**Kick-off: bypass piping kit for small recirculating chillers**

Our customers cool chip-making tools with small recirculating chillers. The chiller's pump is rated at 7 L/min. Many tools take less, and the pressure at the tool then climbs. We need a bypass piping kit that carries the surplus from the chiller's outlet back to its return. The customer sets it by hand and then leaves it alone for months.

- **Connections:** the chiller has two Rc1/2 ports (ISO 7-1), 100 to 400 mm apart depending on the chiller. The customer's two hoses end in R1/2 male threads and must still connect.
- **Flow:** 7 L/min fully open, with no more than 1.5 bar lost across the kit. It must also shut off completely.
- **Coolant:** water or 15% ethylene glycol, 5 to 40 °C. Nothing it touches may rust or release copper or zinc.
- **Pressure:** 10 bar design, with a leak test at 15 bar.
- **Adjustment:** by fingers, with the setting readable at a glance. It must stay where it is put. A strong hand forcing it with 3 N·m must do no harm.
- **Room and mass:** nothing rigid may stand more than 85 mm out from the port faces, not counting the customer's hoses. The kit hangs from the ports without a bracket, so keep it under 0.6 kg dry.
- **Service:** a damaged line between the two ports must be replaceable on site with ordinary hand tools.
- **Volume and cost:** 3,000 kits a year, at a factory cost below 100 US dollars.

Our stainless pipe-fittings shop will make it. It has no investment casting, and the inside pipe threads it cuts come out parallel, never tapered.

The designer's answer:

**Spanning ports that are never in the same place**

The port spacing decides the layout. A rigid manifold would need a version for each chiller. I put a reducing tee on each port instead, and join the two branches with a flexible tube. A short R1/2 nipple screws into the port and the tee, and the hose takes the tee's free end. The valve sits on the outlet tee's branch, on a short R1/4 nipple.

The tube has to pass 7 L/min and still bend between ports 100 mm apart. With both branches pointing up, that is an arch of 50 mm radius. I choose PFA, 8 mm outside and 6 mm inside, and allow it a 40 mm bend radius. Kinking radius grows roughly with diameter squared over wall, so a 10 x 8 tube would want 40 x 100/64 = 62.5 mm, more than this arch gives. A 6 x 4 tube bends easily, but 7 L/min runs through it at 9.3 m/s. Friction alone is then about 0.025 x 690/4 x 43 kPa = 185 kPa, which is over the limit.

At 400 mm spacing, two 40 mm corners, the straight between them and the 56 mm difference in branch length need about 500 mm. I buy the tube 690 mm long, which leaves spare for recutting a damaged end. A bent steel tube would fit only one spacing.

In the 8 x 6 tube the speed is 4.1 m/s and friction takes about 25 kPa. The valve and fittings have 5 mm passages, where the speed is 5.9 m/s and one velocity head is 17.6 kPa. Allowing four heads for entries and exits gives 70 kPa, so about 0.95 bar in all.

**A valve that shows its setting**

A needle valve adjusts finely but takes several turns, and nobody can read it from across the room. I choose a ball valve with a butterfly handle: wings along the pipe mean open, across it shut. The price is coarser adjustment.

The ball is 10.5 mm in diameter with a 5 mm bore, between two PTFE seats. A screwed retainer stops on the rim of the chamber, so geometry sets the 0.15 mm squeeze on each seat. The retainer's hexagon socket, 5.1 mm across flats, is also the passage. Everything that coolant touches is 316, PFA or PTFE.

The stem is 21 mm long and cannot enter through a port, so it drops in from above and a screwed bonnet holds it. Its 9.4 mm collar cannot pass the bonnet's 7.1 mm hole, so pressure cannot blow it out. Above the collar come a PTFE thrust washer, the bonnet's web, PTFE packing and a 304 gland. The stem nut pulls the whole stack together. At 230 N the packing carries 230/25.1 = 9 MPa, and its friction, with that of the seats, holds the setting.

The handle meets two lugs on the body at each end of its quarter turn. At 3 N·m each lug takes 3000/(2 x 10.35) = 145 N on 2.3 x 1.5 mm, or 42 MPa once the drafted faces have bedded in. That load never reaches the stem. If the ball sticks, however, the handle's flats carry about 140 MPa mean and the ball's slot about 160 MPa. I therefore cut stem and ball from cold-drawn bar, which yields at 310 MPa. Twist is worse: the 3.1 mm tang carries about 3000/(0.25 x 6.8 x 3.1²) = 184 MPa in shear, where this bar yields at 0.58 x 310 = 180 MPa. The stem needs stronger bar.

**A tube joint that cannot be over-tightened**

A barb and clamp would leave the squeeze to whoever holds the screwdriver. I use a spigot, a loose sleeve and a union nut that stops on the fitting's hexagon. The tube stretches over a 6.9 mm ridge, where its wall thins to about 0.90 mm. The sleeve's 8.2 mm bore leaves 0.65 mm there, so the wall is pinched by 28%. Two 14 mm spanners undo it.

**Pipe threads and the 85 mm**

The ports are parallel Rp, which ISO 7-1 allows as a mate for taper R ends. The male taper wedges in the mouth and PTFE tape seals the spiral. Each tee can be left at the angle the tube wants.

From the port face, the nipple shows 17 mm, the tee's branch axis lies 24 mm further, and the handle rises 32 mm above that axis: 73 mm. The handle faces the user, on the hose side. Its wings stay 36 mm from the hose's axis, which leaves room for a spanner.

**Making 3,000 a year**

Cost decides how the tees are made. Cut from a 48 x 39 x 30 mm block, a tee would start at 0.45 kg and finish near 0.10 kg. Without investment casting, I forge it solid at a little over half that weight, then bore and thread it. The valve body is also forged, then turned from both ends, and its stops are milled.

Both tube fittings are identical, and they and their nuts are turned from the same 14 mm hexagon bar. The nipples are turned from 316 tube. Ball, stem, bonnet, retainer, sleeves and all the rings are turned from bar or rod; the ball is then ground and polished, and the retainer's socket is broached. The handle stays dry, so it can be die-cast zinc, chromed. A red disc, laser cut from 0.46 mm aluminium and painted, lies in its hub. I buy the PFA tube, the M5 locking nut and the spring washer.

**Order of assembly**

1. The inner seat and ball go in through the inlet, with the slot facing the neck.
2. The stem drops into the slot while the ball is loose. The thrust washer and the bonnet with its gasket follow.
3. The outer seat and retainer go in, then packing, gland, handle, disc, washer and nut. The valve is leak tested.
4. The pipe joints are taped and screwed up, and the tube is fitted with its nuts hand tight.

On the chiller, the tube comes off first. The outlet tee goes on before the return tee, because its branch sweeps a radius of about 109 mm. Then the tube goes back and the nuts are run home.

**Check against the brief**

- **Connections:** met, with two R1/2 ends and two Rp1/2 ports.
- **Spacing 100 to 400 mm:** reach met, with about 500 of 690 mm needed at the far end; the 50 mm bend at the near end is to be tested for kinking.
- **Flow:** estimated at 0.95 bar for 7 L/min; to be tested. Tight shut-off is also to be tested.
- **Coolant:** met; zinc and aluminium stay outside the seals.
- **Pressure:** to be tested. At 15 bar the tube wall carries 1.5 x 7/2 = 5.3 MPa and the steel far less in proportion. At 10 bar the tube carries 3.5 MPa for months, so its maker's rating at 40 °C must be obtained. The joints are to be leak tested.
- **Adjustment:** readable, met. Finger torque and holding the setting are to be tested.
- **3 N·m:** met at the stops, with 42 MPa on zinc that yields at about 220 MPa. With a stuck ball, the estimated peaks are 215 MPa in the zinc and 250 MPa at the slot, and the tang just yields: missed until the stem's bar is stronger. The zinc has little margin, so the handle needs a taller grip on the flats, and this is to be tested.
- **85 mm:** met, at 73 mm.
- **0.6 kg:** met, at about 0.51 kg: tees 0.21, nipples 0.11, valve 0.09, fittings 0.07, tube 0.03.
- **Service:** two nuts free the tube; pushing a new one over the 6.9 mm ridges by hand is still to be tried.
- **Cost:** not costed; the parts and labour must be added up against the 100 dollars before release. Forging, shared hexagon bar and identical fittings serve it.

Some tight places stay open. The ball's slot passes the seats by only 0.06 mm, so its length and position need tolerances, which aren't in the model yet. Tube walls from 0.9 to 1.1 mm spread the pinch from about 19 to 34%, so the leak test must cover both extremes. The packing can be taken up by 0.4 mm before the handle meets the bonnet; after that it needs renewing.

design.py (build123d, millimetres) builds the pieces and their assembly, and ends with product, the parts list, where each made piece names the folder of its shop programs. Its other words: bodies: what moves as one, the first standing still; joins: how the copies of a body hold; joints: a tree, each at 0 in the pose drawn; holds_by: the pair that keeps a setting, or hand, or load; flexible: thin and springy; stops: copies that meet at the end of a range; order: each copy with the way it comes from, and how far; show: about six seconds of the product at work; stands: false if it is held, hung or bolted down; mounted: what a wall, door or bench holds; set: formed after fitting; comes_out: pulls right out; part_of: the larger machine; yearly: how many are made in a year; spec: the ratings, loads, sizes and flows of such a product; tolerances: datums, sizes and fits that matter, by piece.

FILE: design.py
"""Chiller bypass piping kit: two reducing tees, linked by a ball valve and a PFA tube."""
from collections import namedtuple
from math import cos, radians, sqrt, tan

from build123d import *


# Pipe threads, ISO 7-1: diameter at the gauge plane, core hole, pitch, gauge length, useful length,
# and how deep a joint is wrenched home over PTFE tape; the tape isn't drawn
# Male ends are taper R; the ports are the standard's parallel Rp in place of its taper Rc
Pipe = namedtuple("Pipe", "d core pitch gauge useful engaged")
HALF = Pipe(20.955, 18.65, 1.814, 8.2, 13.2, 10.5)
QUARTER = Pipe(13.157, 11.5, 1.337, 6, 9.7, 7.5)
TAPER = 1 / 16
BEVEL = 0.4  # chamfer where a thread ends
TIP_CHAMFER = 1

# Reducing tee, 1/2 x 1/2 x 1/4
TEE_FACE = 24  # centre to each face
BAND_D, BAND_W = 30, 4.5
SOCKET_D = 26.5
WAIST_D, WAIST_L = 24, 14
BRANCH_D, BRANCH_BAND_D, BRANCH_BAND_W = 17.5, 20, 3.5
STEP_L, STEP_R, CROTCH_R, BAND_CHAMFER = 1.5, 1.5, 1.2, 0.8
RUN_THREAD, BRANCH_THREAD = 15, 11

# Barrel nipples, R1/2 and R1/4, from tube
Nipple = namedtuple("Nipple", "pipe d bore length")
PORT_NIPPLE = Nipple(HALF, 22, 16, 38)
VALVE_NIPPLE = Nipple(QUARTER, 14, 8, 29)
BARREL_L = 4  # the plain middle

# Valve body: the flow runs along x, the stem along z, both through the ball's centre
VALVE_AF, INLET_FACE, OUTLET_FACE = 17, 22.5, 19.5  # the inlet is the longer end, as it holds the retainer
VALVE_BORE, CHAMBER_D = 5, 10.7
OUTLET_THREAD, OUTLET_DEPTH = 10.5, 12
INLET_THREAD, INLET_ROOM = 15, 11  # the retainer leaves room for the longest R1/4 end of ISO 7-1
PAD_D, NECK_D, NECK_TOP, FORGE_DRAFT = 17.4, 16.5, 10.8, 7
LUG_SPAN, LUG_W, LUG_R, LUG_TOP = 23, 4, 2.2, 12.7  # travel stops
LUG_GAP = 18.4  # lets a socket onto the bonnet
BONNET_D, BONNET_PITCH, BONNET_CORE = 14, 0.75, 13.3
STEM_HOLE, LEDGE_Z, NECK_THREAD_Z = 7.3, 6.6, 7.75

# Ball, seats and retainer
PLAY = 0.1  # on the diameter of what slips into a bore
EDGE = 0.3  # lead-in chamfers
BALL_D, BALL_W = 10.5, 9  # ground to +-0.01, round within 0.01, polished to Ra 0.2
SLOT_W, SLOT_L, SLOT_R, SLOT_Z = 3.2, 8, 0.85, 2  # its closed ends stay clear of the seats at every angle
SEAT_FRONT, SEAT_BACK = 4.15, 5.8
SEAT_SQUEEZE = 0.15  # how far the ball sinks into each seat; they are drawn squeezed
RETAINER_ROOT, KEY_AF = 11.3, 5  # G1/4, cut 0.15 under size to run in the tightest Rp port

# Stem and its seals
STEM_THREAD, STEM_PITCH, STEM_TOP = 5, 0.8, 23.5
STEM_D, STEM_AF, FLATS_Z = 7, 4, 12.5
TANG_Z, TANG_TOP = 2.55, 5.5
COLLAR_D, COLLAR_Z, COLLAR_TOP = 9.4, 6.8, 7.8
TAKE_UP = 0.5  # travel left to the nut, until its washer lands on the stem's shoulder
RECESS_D, THRUST_T = 9.6, 0.7  # in the bonnet's nose, for the collar and the thrust washer
NOSE_D, GASKET_H = 10.6, 0.8  # the nose carries the gasket, which is drawn squeezed by a fifth
FREE_GASKET = (12.6, NOSE_D, 1)  # as turned: outside, bore, height
PACKING_D, PACKING_Z, PACKING_H = 9, 9.5, 1.8
PACKING_GRIP = 0.08  # the packing is turned this much tight on both stem and bore
BONNET_AF, BONNET_TOP = 12, 12.8

# Butterfly handle, heights from the ball's centre
HUB_D, SKIRT_Z, HUB_TOP, RIM_R = 30, 11.2, 18.5, 1.2
DISH_D, DISH_Z = 23, 16
FLOOR_Z, SKIRT_BORE, STOP_BORE = 13.2, 25, 17
CAST_PLAY, FLATS_PLAY = 0.2, 0.1  # on the stem; the chrome takes up 0.03
WING_SPAN, WING_ROOT, WING_GAP, WING_TOP = 49, 23, 28, 32
WING_T, WING_TIP_T, WING_CORNER_R, WING_R = 5, 3.4, 2, 0.8
DRAFT, CAST_R = 2, 0.4
DISC_D, DISC_HOLE, DISC_T = 21.5, 7.2, 0.46
WASHER_D, WASHER_HOLE, WASHER_T, WASHER_SPLIT = 9.2, 5.1, 1.2, 0.3  # DIN 127 B, M5
NUT_AF, NUT_HEX_H, NUT_H = 8, 3.6, 5  # DIN 985, M5
NUT_CROWN_D, NUT_CROWN_R, INSERT_D = 7.7, 0.6, 6.2

# Tube fitting, lengths from the tip of its R1/4 thread
FITTING_AF, HEX_FROM, HEX_TO = 14, 15, 22
RELIEF_D, RELIEF_W = 10.6, 2
UNION_D, UNION_PITCH, TUBE_STOP = 12, 1, 29  # M12 x 1; it catches before the sleeve meets the ridge
SPIGOT_D, SPIGOT_L, SPIGOT_TIP_D, FITTING_BORE = 6.2, 7, 5.7, 5
RIDGE_D, RIDGE_FOOT, RIDGE_FROM, RIDGE_TO = 6.9, 2.6, 3, 4.4  # from the tube's stop
UNION_GAP = 3.5  # the nuts lie hand tight; on the chiller they are run onto the hexagons, to 8.5 N m
UNION_L, UNION_COLLAR_D, UNION_COLLAR_L = 14, 13.8, 2.5
CROWN_D = 11
NOTCH_AT, NOTCH_D = 11, 15.4  # groove across the nut's corners
UNION_THREAD, LIP_T, LIP_D = 9, 2, 9.1
SLEEVE_D, SLEEVE_BORE, SLEEVE_HEAD, TAIL_D = 10.8, 8.2, 4.5, 9
FLARE_D, FLARE_L = 10, 0.8

TUBE_D, TUBE_BORE, TUBE_STRAIGHT = 8, 6, 16
TUBE_THROUGH = [(-185, 19), (-263, 69), (-306, 148), (-281, 231), (-201, 280), (-110, 287)]
RETURN_AT, RETURN_TURN = (20, 160), -55
AXIS_Z = BAND_D / 2

# Sizes that follow from the above
GLAND_Z = PACKING_Z + PACKING_H
UNION_Z = HEX_TO + UNION_GAP
SLEEVE_Z = UNION_Z + UNION_L - LIP_T - SLEEVE_HEAD
FLARE_Z = SLEEVE_HEAD + LIP_T + PLAY
RETAINER_L = INLET_FACE - INLET_ROOM - SEAT_BACK
RETAINER_NECK = INLET_FACE - INLET_THREAD - SEAT_BACK + 2 * PLAY
FREE_SEAT_D = CHAMBER_D - PLAY / 2
WASHER_Z = DISH_Z + DISC_T
SHANK_TOP = WASHER_Z - TAKE_UP
STEM_THREAD_Z = SHANK_TOP + 1.5 * STEM_PITCH
BONNET_THREAD_Z = NECK_THREAD_Z + PLAY
RECESS_H = COLLAR_TOP + THRUST_T - LEDGE_Z
THRUST_WASHER = (RECESS_D - PLAY, STEM_D + PLAY, THRUST_T)
PACKING = (PACKING_D + PACKING_GRIP, STEM_D - PACKING_GRIP, PACKING_H)
GLAND = (PACKING_D - PLAY, STEM_D + PLAY, FLOOR_Z - GLAND_Z)

ON_BASE = (Align.CENTER, Align.CENTER, Align.MIN)
ALONG_X = Plane((0, 0, 0), x_dir=(0, 0, -1), z_dir=(0, -1, 0))
AGAINST_X = Plane((0, 0, 0), x_dir=(0, 0, -1), z_dir=(0, 1, 0))


def slope(angle):
    return tan(radians(angle))


def crest(pipe, from_tip):
    """Major diameter of a male taper thread."""
    return pipe.d + (from_tip - pipe.gauge) * TAPER


def section(points, plane=Plane.XZ):
    """Half section of a round feature, from (diameter, length) points."""
    with BuildSketch(plane) as half:
        with BuildLine():
            Polyline([(d / 2, z) for d, z in points], close=True)
        make_face()
    return half.sketch


def male_end(pipe, length):
    """Outline of an R thread, from its tip."""
    d = crest(pipe, TIP_CHAMFER)
    return [(d - 2 * TIP_CHAMFER, 0), (d, TIP_CHAMFER), (crest(pipe, length), length)]


def port(pipe, face, thread, depth):
    """Outline of a threaded port, inward from its face."""
    return [(0, face), (pipe.d + 2 * BEVEL, face), (pipe.d, face - BEVEL), (pipe.d, face - thread),
            (pipe.core, face - thread), (pipe.core, face - depth), (0, face - depth)]


def corner_chamfer(af, z, way, land=None):
    """Outline of the 30 degree chamfer on a hexagon's end."""
    land, corners = land or af - PLAY, af / cos(radians(30)) + 1
    return [(land, z), (corners, z + way * (corners - land) / 2 * slope(30))]


def hexagon(af, start, end, crown=None):
    with BuildPart() as bar:
        with BuildSketch(Plane.XY.offset(start)):
            RegularPolygon(af / 2, 6, major_radius=False)
        extrude(amount=end - start)
        outline = corner_chamfer(af, start, 1) + corner_chamfer(af, end, -1, crown)[::-1]
        revolve(section([(0, start), *outline, (0, end)]), Axis.Z, mode=Mode.INTERSECT)
    return bar.part


def ring(d, bore, height):
    with BuildPart() as piece:
        Cylinder(d / 2, height, align=ON_BASE)
        Hole(bore / 2)
    return piece.part


def tee_outside(stock=0):
    """The solid tee: run along y, branch toward -x."""
    end, band, branch_band = TEE_FACE + stock, TEE_FACE - BAND_W, TEE_FACE - BRANCH_BAND_W
    half = [(WAIST_D, WAIST_L / 2), (SOCKET_D, WAIST_L / 2 + STEP_L), (SOCKET_D, band - STEP_L),
            (BAND_D, band), (BAND_D, end), (0, end)]
    with BuildPart() as tee:
        with BuildSketch() as run:
            add(section(half + [(d, -y) for d, y in reversed(half)], Plane.XY))
            fillet(run.vertices().filter_by_position(Axis.Y, -band, band), STEP_R)
        revolve(axis=Axis.Y)
        with BuildSketch(AGAINST_X) as branch:
            add(section([(0, 0), (BRANCH_D, 0), (BRANCH_D, branch_band - STEP_L), (BRANCH_BAND_D, branch_band),
                         (BRANCH_BAND_D, end), (0, end)], Plane.XY))
            fillet(branch.vertices().filter_by_position(Axis.Y, STEP_L, branch_band), STEP_R)
        revolve(axis=Axis.X)
        fillet(tee.edges(Select.NEW), CROTCH_R)
    return tee.part


def make_tee():
    # Forged, as the shop has no investment casting
    with BuildPart() as tee:
        add(tee_outside())
        chamfer(tee.faces().filter_by(GeomType.PLANE).edges(), BAND_CHAMFER)
        run = port(HALF, TEE_FACE, RUN_THREAD, TEE_FACE)
        for way in (1, -1):
            revolve(section([(d, way * y) for d, y in run], Plane.XY), Axis.Y, mode=Mode.SUBTRACT)
        revolve(section(port(QUARTER, TEE_FACE, BRANCH_THREAD, TEE_FACE), AGAINST_X), Axis.X, mode=Mode.SUBTRACT)
    return tee.part


def nipple_end(size):
    barrel = (size.length - BARREL_L) / 2
    return male_end(size.pipe, barrel - BEVEL) + [(size.d, barrel)]


def nipple(size):
    end = [(size.bore, EDGE), (size.bore + 2 * EDGE, 0)] + nipple_end(size)
    with BuildPart() as piece:
        revolve(section(end + [(d, size.length - z) for d, z in reversed(end)]), Axis.Z)
    return piece.part


def make_port_nipple():
    return nipple(PORT_NIPPLE)


def make_valve_nipple():
    return nipple(VALVE_NIPPLE)


def neck_outline():
    """The valve's neck with its two stop lugs."""
    with BuildSketch() as neck:
        Circle(NECK_D / 2)
        Rectangle(LUG_SPAN, LUG_W)
        fillet(neck.vertices().filter_by_position(Axis.X, -NECK_D / 2, NECK_D / 2), LUG_R)
    return neck.sketch


def valve_outside(stock=0):
    """The solid hexagon, with the round pad under the neck."""
    top = VALVE_AF / 2
    with BuildPart() as body:
        add(hexagon(VALVE_AF, -OUTLET_FACE - stock, INLET_FACE + stock), rotation=(0, 90, 30))
        Cone(PAD_D / 2 + top * slope(FORGE_DRAFT), PAD_D / 2, top, align=ON_BASE)
    return body.part


CHAMBER_OUTLINE = [(CHAMBER_D, -SEAT_BACK), (CHAMBER_D, SEAT_BACK), (QUARTER.core, SEAT_BACK)]
NECK_MOUTH = [(BONNET_D, NECK_TOP), (LUG_GAP, NECK_TOP), (LUG_GAP, LUG_TOP)]


def make_valve_body():
    # Forged, as the shop has no investment casting
    with BuildPart() as body:
        add(valve_outside())
        with BuildSketch(Plane.XY.offset(VALVE_AF / 2)):
            add(neck_outline())
        extrude(amount=LUG_TOP - VALVE_AF / 2)
        inlet = port(QUARTER, INLET_FACE, INLET_THREAD, INLET_FACE)[:-2] + CHAMBER_OUTLINE[::-1] + [(0, -SEAT_BACK)]
        revolve(section(inlet, ALONG_X), Axis.X, mode=Mode.SUBTRACT)
        revolve(section(port(QUARTER, OUTLET_FACE, OUTLET_THREAD, OUTLET_DEPTH), AGAINST_X), Axis.X, mode=Mode.SUBTRACT)
        with Locations(Plane.YZ.offset(INLET_FACE)):
            Hole(VALVE_BORE / 2)
        stem_bore = [(0, 0), (STEM_HOLE, 0), (STEM_HOLE, LEDGE_Z), (BONNET_CORE, LEDGE_Z),
                     (BONNET_CORE, NECK_THREAD_Z), (BONNET_D, NECK_THREAD_Z), *NECK_MOUTH, (0, LUG_TOP)]
        revolve(section(stem_bore), Axis.Z, mode=Mode.SUBTRACT)
    return body.part


def make_ball():
    with BuildPart() as ball:
        Sphere(BALL_D / 2, rotation=(0, 90, 0))
        Box(BALL_W, 2 * BALL_D, 2 * BALL_D, mode=Mode.INTERSECT)
        Cylinder(VALVE_BORE / 2, BALL_D, rotation=(0, 90, 0), mode=Mode.SUBTRACT)
        # The slot is longer than the tang, so the shut ball floats onto its seat; it vents the cavity into the bore
        with BuildSketch(Plane.XY.offset(SLOT_Z)):
            RectangleRounded(SLOT_W, SLOT_L, SLOT_R)
        extrude(amount=BALL_D, mode=Mode.SUBTRACT)
    return ball.part


def make_seat(free=False):
    with BuildPart() as seat:
        add(ring(FREE_SEAT_D if free else CHAMBER_D, VALVE_BORE, SEAT_BACK - SEAT_FRONT))
        chamfer(seat.faces().sort_by(Axis.Z)[0].outer_wire().edges(), EDGE)
        with Locations((0, 0, SEAT_BACK + SEAT_SQUEEZE * free)):
            Sphere(BALL_D / 2, mode=Mode.SUBTRACT)
    return seat.part


RETAINER_OUTLINE = [(RETAINER_ROOT, 0), (RETAINER_ROOT, RETAINER_NECK), (QUARTER.d, RETAINER_NECK + EDGE),
                    (QUARTER.d, RETAINER_L - BEVEL / 2), (QUARTER.d - BEVEL, RETAINER_L)]


def make_retainer():
    # Tightened to 3 N m on the chamber's rim; the ball then spreads both seats until they seal in the chamber.
    # It lies on the supply side, so the shut ball is pressed onto the other seat, which rests on the solid floor
    with BuildPart() as retainer:
        revolve(section([(0, 0)] + RETAINER_OUTLINE + [(0, RETAINER_L)]), Axis.Z)
        with BuildSketch():  # the socket for the key is also the passage
            RegularPolygon((KEY_AF + PLAY) / 2, 6, major_radius=False)
        extrude(amount=RETAINER_L, mode=Mode.SUBTRACT)
    return retainer.part


STEM_OUTLINE = [(STEM_D, TANG_Z), (STEM_D, COLLAR_Z), (COLLAR_D, COLLAR_Z), (COLLAR_D, COLLAR_TOP), (STEM_D, COLLAR_TOP),
                (STEM_D, SHANK_TOP - 2 * PLAY), (STEM_D - 2 * PLAY, SHANK_TOP), (STEM_THREAD, SHANK_TOP),
                (STEM_THREAD, STEM_TOP - TIP_CHAMFER / 2), (STEM_THREAD - TIP_CHAMFER, STEM_TOP)]


def make_stem():
    # Stem and ball are cut from cold-drawn bar (yield 310 MPa); at 3 N m the tang's corners bear 250 MPa
    with BuildPart() as stem:
        revolve(section([(0, TANG_Z)] + STEM_OUTLINE + [(0, STEM_TOP)]), Axis.Z)
        for width, start, end in ((SLOT_W - PLAY, TANG_Z, TANG_TOP), (STEM_AF, FLATS_Z, STEM_TOP)):
            with BuildSketch(Plane.XY.offset(start)):
                with GridLocations(width + STEM_D, 0, 2, 1):
                    Rectangle(STEM_D, STEM_D)
            extrude(amount=end - start, mode=Mode.SUBTRACT)
    return stem.part


def make_thrust_washer():
    return ring(*THRUST_WASHER)


BONNET_OUTLINE = [(NOSE_D, LEDGE_Z), (NOSE_D, LEDGE_Z + GASKET_H), (BONNET_CORE - 2 * PLAY, LEDGE_Z + GASKET_H),
                  (BONNET_CORE - 2 * PLAY, BONNET_THREAD_Z), (BONNET_D, BONNET_THREAD_Z + BEVEL), (BONNET_D, NECK_TOP)]


def make_bonnet():
    # Keeps the stem in, which is too long to pass a port; its nose is tightened to 6 N m on the ledge
    # The thread, on the dry side of the gasket, takes thread locker, which isn't drawn
    with BuildPart() as bonnet:
        revolve(section([(0, LEDGE_Z)] + BONNET_OUTLINE + [(0, NECK_TOP)]), Axis.Z)
        add(hexagon(BONNET_AF, PACKING_Z, BONNET_TOP))
        with Locations((0, 0, LEDGE_Z)):
            Cylinder(RECESS_D / 2, RECESS_H, align=ON_BASE, mode=Mode.SUBTRACT)
        with Locations((0, 0, BONNET_TOP)):
            CounterBoreHole((STEM_D + PLAY) / 2, PACKING_D / 2, BONNET_TOP - PACKING_Z)
        chamfer(bonnet.faces().sort_by(Axis.Z)[-1].inner_wires()[0].edges(), EDGE)
    return bonnet.part


def make_bonnet_gasket():
    outside, bore, height = FREE_GASKET
    return ring(sqrt(bore ** 2 + (outside ** 2 - bore ** 2) * height / GASKET_H), bore, GASKET_H)


def make_packing():
    return ring(*PACKING)


def make_gland():
    return ring(*GLAND)


def wing():
    """One wing of the handle, thinning toward its tip."""
    height = WING_TOP - FLOOR_Z
    with BuildPart() as blade:
        with BuildSketch(Plane.XZ):
            Polygon((WING_ROOT / 2, FLOOR_Z), (WING_SPAN / 2, FLOOR_Z),
                    (WING_SPAN / 2 - height * slope(DRAFT), WING_TOP), (WING_GAP / 2, WING_TOP), align=None)
            fillet(vertices().group_by(Axis.Y)[-1], WING_CORNER_R)
        extrude(amount=WING_T, both=True)
        with BuildSketch(Plane.YZ):
            Polygon((-WING_T / 2, FLOOR_Z), (WING_T / 2, FLOOR_Z), (WING_TIP_T / 2, WING_TOP),
                    (-WING_TIP_T / 2, WING_TOP), align=None)
        extrude(amount=WING_SPAN, mode=Mode.INTERSECT)
        fillet(blade.edges().filter_by_position(Axis.Z, DISH_Z, WING_TOP + 1), WING_R)
    return blade.part


def make_handle():
    skirt = FLOOR_Z - SKIRT_Z
    with BuildPart() as handle:
        with BuildSketch(Plane.XY.offset(FLOOR_Z)) as hub:
            Circle(HUB_D / 2)
        extrude(amount=HUB_TOP - FLOOR_Z, taper=DRAFT)
        fillet(handle.edges().sort_by(Axis.Z)[-1], RIM_R)
        with PolarLocations(0, 2):
            add(wing())
        fillet(handle.edges(Select.NEW).filter_by_position(Axis.Z, FLOOR_Z + EDGE, WING_TOP), CAST_R)
        extrude(hub.sketch, amount=-skirt, taper=DRAFT)
        with BuildSketch(Plane.XY.offset(HUB_TOP)):
            Circle(DISH_D / 2)
        extrude(amount=DISH_Z - HUB_TOP, taper=2 * DRAFT, mode=Mode.SUBTRACT)
        fillet(handle.faces().sort_by_distance((0, 0, DISH_Z))[0].edges(), CAST_R)
        with BuildSketch(Plane.XY.offset(SKIRT_Z)) as pocket:  # leaves two quadrants, which meet the body's lugs
            Circle(SKIRT_BORE / 2)
            reach = (LUG_W + HUB_D) / 2
            with Locations((reach, -reach), (-reach, reach)):
                Rectangle(HUB_D, HUB_D, mode=Mode.SUBTRACT)
            Circle(STOP_BORE / 2)
            fillet(pocket.vertices(), 2 * CAST_R)
        extrude(amount=skirt, taper=DRAFT, mode=Mode.SUBTRACT)
        fillet(handle.faces().sort_by_distance((0, 0, FLOOR_Z))[0].edges(), CAST_R)
        with BuildSketch(Plane.XY.offset(FLOOR_Z)):
            Circle((STEM_D + CAST_PLAY) / 2)
            Rectangle(STEM_AF + FLATS_PLAY, HUB_D, mode=Mode.INTERSECT)
        extrude(amount=DISH_Z - FLOOR_Z, mode=Mode.SUBTRACT)
    return handle.part


def make_disc():
    return ring(DISC_D, DISC_HOLE, DISC_T)


def make_spring_washer():
    with BuildPart() as washer:
        add(ring(WASHER_D, WASHER_HOLE, WASHER_T))
        with Locations(Location((WASHER_D / 2, 0, WASHER_T / 2), (30, 0, 0))):
            Box(WASHER_HOLE, WASHER_SPLIT, 4 * WASHER_T, mode=Mode.SUBTRACT)
    return washer.part


def make_stem_nut():
    # Run down until the spring washer is just flat, which keeps 230 N on the packing; its insert locks it there
    with BuildPart() as nut:
        add(hexagon(NUT_AF, 0, NUT_HEX_H))
        Cylinder(NUT_CROWN_D / 2, NUT_H, align=ON_BASE)
        fillet(nut.edges().sort_by(Axis.Z)[-1], NUT_CROWN_R)
        with Locations((0, 0, NUT_H)):
            CounterBoreHole(STEM_THREAD / 2, INSERT_D / 2, EDGE)
    return nut.part


SPIGOT_OUTLINE = [(UNION_D, TUBE_STOP - (UNION_D - RELIEF_D) / 2), (RELIEF_D, TUBE_STOP), (SPIGOT_D, TUBE_STOP),
                  (SPIGOT_D, TUBE_STOP + RIDGE_FOOT), (RIDGE_D, TUBE_STOP + RIDGE_FROM),
                  (RIDGE_D, TUBE_STOP + RIDGE_TO), (SPIGOT_TIP_D, TUBE_STOP + SPIGOT_L)]


def make_fitting_body():
    neck = HEX_TO + RELIEF_W
    with BuildPart() as fitting:
        revolve(section([(0, 0), *male_end(QUARTER, HEX_FROM), (RELIEF_D, HEX_TO), (RELIEF_D, neck), (UNION_D, neck),
                         *SPIGOT_OUTLINE, (0, TUBE_STOP + SPIGOT_L)]), Axis.Z)
        add(hexagon(FITTING_AF, HEX_FROM, HEX_TO))
        Hole(FITTING_BORE / 2)
    return fitting.part


def make_union_nut():
    core, lip = UNION_D - UNION_PITCH, UNION_L - LIP_T
    with BuildPart() as nut:
        Cylinder(UNION_COLLAR_D / 2, UNION_COLLAR_L, align=ON_BASE)
        add(hexagon(FITTING_AF, UNION_COLLAR_L, UNION_L, CROWN_D))
        revolve(section([(NOTCH_D, NOTCH_AT), (NOTCH_D + 2, NOTCH_AT - slope(30)),
                         (NOTCH_D + 2, NOTCH_AT + slope(30))]), Axis.Z, mode=Mode.SUBTRACT)
        revolve(section([(0, 0), (UNION_D, 0), (UNION_D, UNION_THREAD), (core, UNION_THREAD), (core, lip),
                         (LIP_D, lip), (LIP_D, UNION_L), (0, UNION_L)]), Axis.Z, mode=Mode.SUBTRACT)
    return nut.part


SLEEVE_HEAD_OUTLINE = [(SLEEVE_BORE, TIP_CHAMFER), (SLEEVE_BORE + 2 * EDGE, 0), (SLEEVE_D, 0),
                       (SLEEVE_D, SLEEVE_HEAD), (TAIL_D, SLEEVE_HEAD)]


def make_sleeve():
    # With the nut home on the hexagon, its head pinches the tube's wall by a quarter over the ridge,
    # and its nose stays clear of the fitting's shoulder
    end = FLARE_Z + FLARE_L
    with BuildPart() as sleeve:
        revolve(section(SLEEVE_HEAD_OUTLINE + [(TAIL_D, FLARE_Z), (FLARE_D, end), (FLARE_D - TAIL_D + SLEEVE_BORE, end),
                                               (SLEEVE_BORE, FLARE_Z)]), Axis.Z)
    return sleeve.part


# Places
TO_MINUS_X, TO_PLUS_X, TO_PLUS_Y = Rot(0, -90, 0), Rot(0, 90, 0), Rot(-90, 0, 0)
VALVE_X = -(TEE_FACE + VALVE_NIPPLE.length - 2 * QUARTER.engaged + INLET_FACE)
TEES = [Pos(0, 0, AXIS_Z), Pos(*RETURN_AT, AXIS_Z) * Rot(0, 0, RETURN_TURN)]
BRANCHES = [tee * TO_MINUS_X * Pos(0, 0, TEE_FACE - QUARTER.engaged) for tee in TEES]
NIPPLES = [tee * TO_PLUS_Y * Pos(0, 0, TEE_FACE - HALF.engaged) for tee in TEES]
VALVE = Pos(VALVE_X, 0, AXIS_Z) * Rot(90, 0, 0)
FITTINGS = [VALVE * TO_MINUS_X * Pos(0, 0, OUTLET_FACE - QUARTER.engaged), BRANCHES[1]]


def point(place, z):
    """The point at z on a place's axis."""
    return tuple(round(v, 4) for v in (place * Pos(0, 0, z)).position)


def make_tube():
    with BuildPart() as tube:
        with BuildLine() as path:
            first, last = [Line(point(f, TUBE_STOP), point(f, TUBE_STOP + TUBE_STRAIGHT)) for f in FITTINGS]
            Spline(first @ 1, *[(x, y, AXIS_Z) for x, y in TUBE_THROUGH], last @ 1, tangents=[first % 1, -(last % 1)])
        with BuildSketch(Plane(first @ 0, z_dir=first % 0)):
            Circle(TUBE_D / 2)
            Circle(TUBE_BORE / 2, mode=Mode.SUBTRACT)
        sweep(path=path.wire())
        with Locations([f * Pos(0, 0, TUBE_STOP) for f in FITTINGS]):  # its ends as pinched
            add(ring(SLEEVE_BORE, RIDGE_D, SPIGOT_L))
    return tube.part


if __name__ == "__main__":
    tee, port_nipple, seat = make_tee(), make_port_nipple(), make_seat()
    fitting_body, union_nut, sleeve = make_fitting_body(), make_union_nut(), make_sleeve()
    assembly = Compound(children=[
        *[place * tee for place in TEES],  # Tee
        *[place * port_nipple for place in NIPPLES],  # Port nipple
        BRANCHES[0] * make_valve_nipple(),  # Valve nipple-1
        VALVE * make_valve_body(),  # Valve body-1
        VALVE * make_ball(),  # Ball-1
        *[VALVE * way * Pos(0, 0, -SEAT_BACK) * seat for way in (TO_PLUS_X, TO_MINUS_X)],  # Seat
        VALVE * TO_PLUS_X * Pos(0, 0, SEAT_BACK) * make_retainer(),  # Retainer-1
        VALVE * make_stem(),  # Stem-1
        VALVE * Pos(0, 0, COLLAR_TOP) * make_thrust_washer(),  # Thrust washer-1
        VALVE * Pos(0, 0, LEDGE_Z) * make_bonnet_gasket(),  # Bonnet gasket-1
        VALVE * make_bonnet(),  # Bonnet-1
        VALVE * Pos(0, 0, PACKING_Z) * make_packing(),  # Packing-1
        VALVE * Pos(0, 0, GLAND_Z) * make_gland(),  # Gland-1
        VALVE * make_handle(),  # Handle-1
        VALVE * Pos(0, 0, DISH_Z) * make_disc(),  # Disc-1
        VALVE * Pos(0, 0, WASHER_Z) * make_spring_washer(),  # Spring washer-1
        VALVE * Pos(0, 0, WASHER_Z + WASHER_T) * make_stem_nut(),  # Stem nut-1
        *[place * fitting_body for place in FITTINGS],  # Fitting body
        *[place * Pos(0, 0, UNION_Z) * union_nut for place in FITTINGS],  # Union nut
        *[place * Pos(0, 0, SLEEVE_Z) * sleeve for place in FITTINGS],  # Sleeve
        Location() * make_tube(),  # Tube-1
    ])


def thread(male, d, pitch, start, end, axis=(0, 0, 1)):
    return {"male": male, "d": d, "pitch": pitch, "from": [start * a for a in axis], "to": [end * a for a in axis]}


def r_thread(pipe, tip, way=1):
    return {**thread(True, pipe.d, pipe.pitch, tip, tip + way * pipe.useful), "taper": "1:16"}


def rp_thread(pipe, face, length, axis):
    return thread(False, pipe.d, pipe.pitch, face, face - length, axis)


def nipple_threads(size):
    return r_thread(size.pipe, 0), r_thread(size.pipe, size.length, -1)


def steel(folder, *threads, finish="stainless steel"):
    return {"folder": folder, "material": "stainless steel 316", "finish": finish, "threads": list(threads)}


def ptfe(folder):
    return {"folder": folder, "material": "PTFE", "finish": "white plastic"}


def heading(place, way):
    return point(Rot(*place.orientation), way)


def put(copy, place, travel):
    """A step of assembly along a place's axis."""
    return {"put": [copy], "from": heading(place, 1 if travel > 0 else -1), "travel": abs(travel)}


def on(d, z, **limits):
    """The limits of the face that passes through this diameter and height."""
    return {"at": [0, d / 2, z], **limits}


UNION_OFF, UNION_HOME = (360 * travel / UNION_PITCH for travel in (UNION_Z - TUBE_STOP, UNION_GAP))
INLET = VALVE * TO_PLUS_X
product = {
    "name": "Chiller bypass piping kit",
    "yearly": 3000,
    "part_of": "recirculating chiller",
    "stands": False,
    "mounted": ["Port nipple-1", "Port nipple-2"],
    "pieces": {
        "Tee": steel("tee", *[rp_thread(HALF, TEE_FACE, RUN_THREAD, (0, y, 0)) for y in (1, -1)],
                     rp_thread(QUARTER, TEE_FACE, BRANCH_THREAD, (-1, 0, 0))),
        "Port nipple": steel("port_nipple", *nipple_threads(PORT_NIPPLE)),
        "Valve nipple": steel("valve_nipple", *nipple_threads(VALVE_NIPPLE)),
        "Valve body": steel("valve_body", thread(False, BONNET_D, BONNET_PITCH, NECK_TOP, NECK_THREAD_Z),
                            rp_thread(QUARTER, INLET_FACE, INLET_THREAD, (1, 0, 0)),
                            rp_thread(QUARTER, OUTLET_FACE, OUTLET_THREAD, (-1, 0, 0))),
        "Ball": steel("ball", finish="polished stainless steel"),
        # "set": no tool forms these two; they flow cold into their rooms as the valve is screwed up
        "Seat": {**ptfe("seat"), "set": True},
        "Bonnet gasket": {**ptfe("bonnet_gasket"), "set": True},
        "Retainer": steel("retainer", thread(True, QUARTER.d, QUARTER.pitch, RETAINER_NECK, RETAINER_L)),
        "Stem": steel("stem", thread(True, STEM_THREAD, STEM_PITCH, STEM_THREAD_Z, STEM_TOP)),
        "Thrust washer": ptfe("thrust_washer"),
        "Bonnet": steel("bonnet", thread(True, BONNET_D, BONNET_PITCH, BONNET_THREAD_Z, NECK_TOP)),
        "Packing": ptfe("packing"),
        "Gland": {"folder": "gland", "material": "stainless steel 304", "finish": "stainless steel"},
        "Handle": {"folder": "handle", "material": "zinc", "finish": "chrome"},
        "Disc": {"folder": "disc", "material": "aluminium 5052-H32", "finish": "#a01c26 paint"},
        "Spring washer": {"bought": "spring lock washer M5, DIN 127 B, 5.1 x 9.2 x 1.2, A2",
                          "material": "stainless steel 304", "finish": "stainless steel", "grams": 0.4},
        "Stem nut": {"bought": "nylon-insert lock nut M5, DIN 985, 8 x 5, A2", "material": "stainless steel 304",
                     "finish": "stainless steel", "grams": 1.2,
                     "threads": [thread(False, STEM_THREAD, STEM_PITCH, 0, NUT_H - EDGE)]},
        "Fitting body": steel("fitting_body", r_thread(QUARTER, 0),
                              thread(True, UNION_D, UNION_PITCH, TUBE_STOP, HEX_TO + RELIEF_W)),
        "Union nut": steel("union_nut", thread(False, UNION_D, UNION_PITCH, 0, UNION_THREAD)),
        "Sleeve": {**steel("sleeve"), "set": True},  # its tail is flared once it is in the nut
        "Tube": {"bought": "PFA tube 8 x 6, 690 long", "material": "PFA", "finish": "#ece6e8 plastic",
                 "flexible": True, "grams": 32},
    },
    # The ball floats on the stem's tang, and gland and sleeves are free to stand still as the rest turns
    "bodies": {"piping": ["Valve body-1"],
               "spindle": ["Ball-1", "Stem-1", "Gland-1", "Handle-1", "Disc-1", "Spring washer-1", "Stem nut-1"],
               **{f"union {n}": [f"Union nut-{n}", f"Sleeve-{n}"] for n in (1, 2)}},
    # The tube is stretched over each spigot; what holds it under pressure is the sleeve's pinch
    "joins": [["Tube-1", f"Fitting body-{n}", "press"] for n in (1, 2)] + [["Packing-1", "Bonnet-1", "press"]],
    # The setting is kept by the friction of both seats as well as that of the packing
    "joints": [{"name": "valve", "type": "hinge", "on": "piping", "moves": "spindle", "at": point(VALVE, 0),
                "axis": [0, 1, 0], "range": [0, 90], "holds_by": ["Packing-1", "Gland-1"]},
               *[{"name": f"union {n}", "type": "screw", "on": "piping", "moves": f"union {n}",
                  "at": point(place, UNION_Z), "axis": heading(place, -1), "pitch": UNION_PITCH,
                  "range": [UNION_OFF, UNION_HOME], "comes_out": True} for n, place in enumerate(FITTINGS, 1)]],
    "stops": [{"joint": "valve", "at": angle, "between": ["Handle-1", "Valve body-1"]} for angle in (0, 90)]
    + [{"joint": f"union {n}", "at": UNION_HOME, "between": [f"Union nut-{n}", f"Fitting body-{n}"]} for n in (1, 2)],
    "order": [
        {"put": ["Valve body-1"]},
        # The stem finds the slot while the ball is still loose
        *[put(copy, INLET, 35) for copy in ("Seat-1", "Ball-1")],
        *[put(copy, VALVE, 30) for copy in ("Stem-1", "Thrust washer-1")],
        {"group": "bonnet", "steps": [{"put": ["Bonnet-1"]}, put("Bonnet gasket-1", VALVE, -10)]},
        put("@bonnet", VALVE, 30),
        *[put(copy, INLET, 35) for copy in ("Seat-2", "Retainer-1")],
        *[put(f"{name}-1", VALVE, 30) for name in ("Packing", "Gland", "Handle", "Disc", "Spring washer", "Stem nut")],
        put("Fitting body-1", FITTINGS[0], 20),
        put("Valve nipple-1", INLET, 20),
        put("Tee-1", INLET, 20),
        put("Port nipple-1", NIPPLES[0], 20),
        *[{"group": f"nut {n}", "steps": [{"put": [f"Union nut-{n}"]}, put(f"Sleeve-{n}", place, -20)]}
          for n, place in enumerate(FITTINGS, 1)],
        # The tube is pushed home first and its nuts are screwed on afterwards
        {"group": "tube",
         "steps": [{"put": ["Tube-1"]}, put("@nut 1", FITTINGS[0], -15), put("@nut 2", FITTINGS[1], -15)]},
        put("@tube", FITTINGS[0], 18),
        {"group": "return",
         "steps": [{"put": ["Tee-2"]}, put("Fitting body-2", FITTINGS[1], 20), put("Port nipple-2", NIPPLES[1], 20)]},
        put("@return", FITTINGS[1], -20),
    ],
    "show": [{"move": {"union 1": UNION_HOME, "union 2": UNION_HOME}, "seconds": 2},
             *[{"move": {"valve": angle}, "seconds": 1.5} for angle in (90, 45, 0)]],
    "tolerances": {  # the faces that seal, and the sizes that set a squeeze
        "Valve body": {"datums": [[-SEAT_BACK, VALVE_BORE / 2 + 1, 0], [0, CHAMBER_D / 2, 0]],
                       "features": [{"at": [SEAT_BACK, (CHAMBER_D + QUARTER.core) / 4, 0], "place": 0.03},
                                    on(CHAMBER_D, 0, size="H8", ra=0.8), on(NOSE_D, LEDGE_Z, place=0.05, ra=0.8)]},
        "Seat": {"datums": [[0, VALVE_BORE / 2 + 1, 0]],  # the hollow is cut from the same zero as the front
                 "features": [on(CHAMBER_D - 1, SEAT_BACK - SEAT_FRONT, place=0.03)]},
        "Stem": {"datums": [[0, STEM_D / 2, GLAND_Z], [0, COLLAR_D / 2 - EDGE, COLLAR_TOP]],
                 "features": [on(STEM_D, GLAND_Z, size="h8", ra=0.8),
                              *[{"at": [side * STEM_AF / 2, 0, DISH_Z], "place": 0.02} for side in (1, -1)]]},
        "Bonnet": {"datums": [[0, NOSE_D / 2 - EDGE, LEDGE_Z]],
                   "features": [on(PACKING_D, GLAND_Z, size="H8", ra=0.8),
                                on(NOSE_D + 1, LEDGE_Z + GASKET_H, place=0.03, ra=0.8)]},
        "Bonnet gasket": {"datums": [[0, NOSE_D / 2 + EDGE, 0]], "features": [on(NOSE_D + 1, GASKET_H, place=0.03)]},
        "Packing": {"features": [on(d, PACKING_H / 2, size=[-0.02, 0.02]) for d in PACKING[:2]]},
        "Fitting body": {"features": [on(RIDGE_D, TUBE_STOP + RIDGE_FROM + EDGE, size="js9", ra=0.8)]},
        "Sleeve": {"features": [on(SLEEVE_BORE, SLEEVE_HEAD, size="H8")]},
    },
    "spec": {
        "bar": 10, "range_c": [5, 40], "celsius": [5, 40], "meets": ["water", "15% ethylene glycol"],
        "wetted": [f"{name}-{n}" for name in ("Tee", "Port nipple", "Fitting body", "Seat") for n in (1, 2)]
        + [f"{name}-1" for name in ("Valve nipple", "Valve body", "Ball", "Retainer", "Bonnet gasket", "Stem",
                                    "Thrust washer", "Bonnet", "Packing", "Tube")],
        "mates": [[f"{name}-{n}", face] for name, face in (("Port nipple", "R1/2"), ("Tee", "Rp1/2")) for n in (1, 2)],
        "flows": [{"of": "water", "bar": 10, "in": point(NIPPLES[0], PORT_NIPPLE.length - 2),
                   "out": point(NIPPLES[1], PORT_NIPPLE.length - 2),
                   "open": {"valve": 0}, "shut": {"valve": 90}, "bore": VALVE_BORE}],
        "loads": [{"in": "Valve body-1", "bar": 15}, {"in": "Tee-1", "bar": 15},
                  {"joint": "valve", "newton_metres": 3}],
    },
}
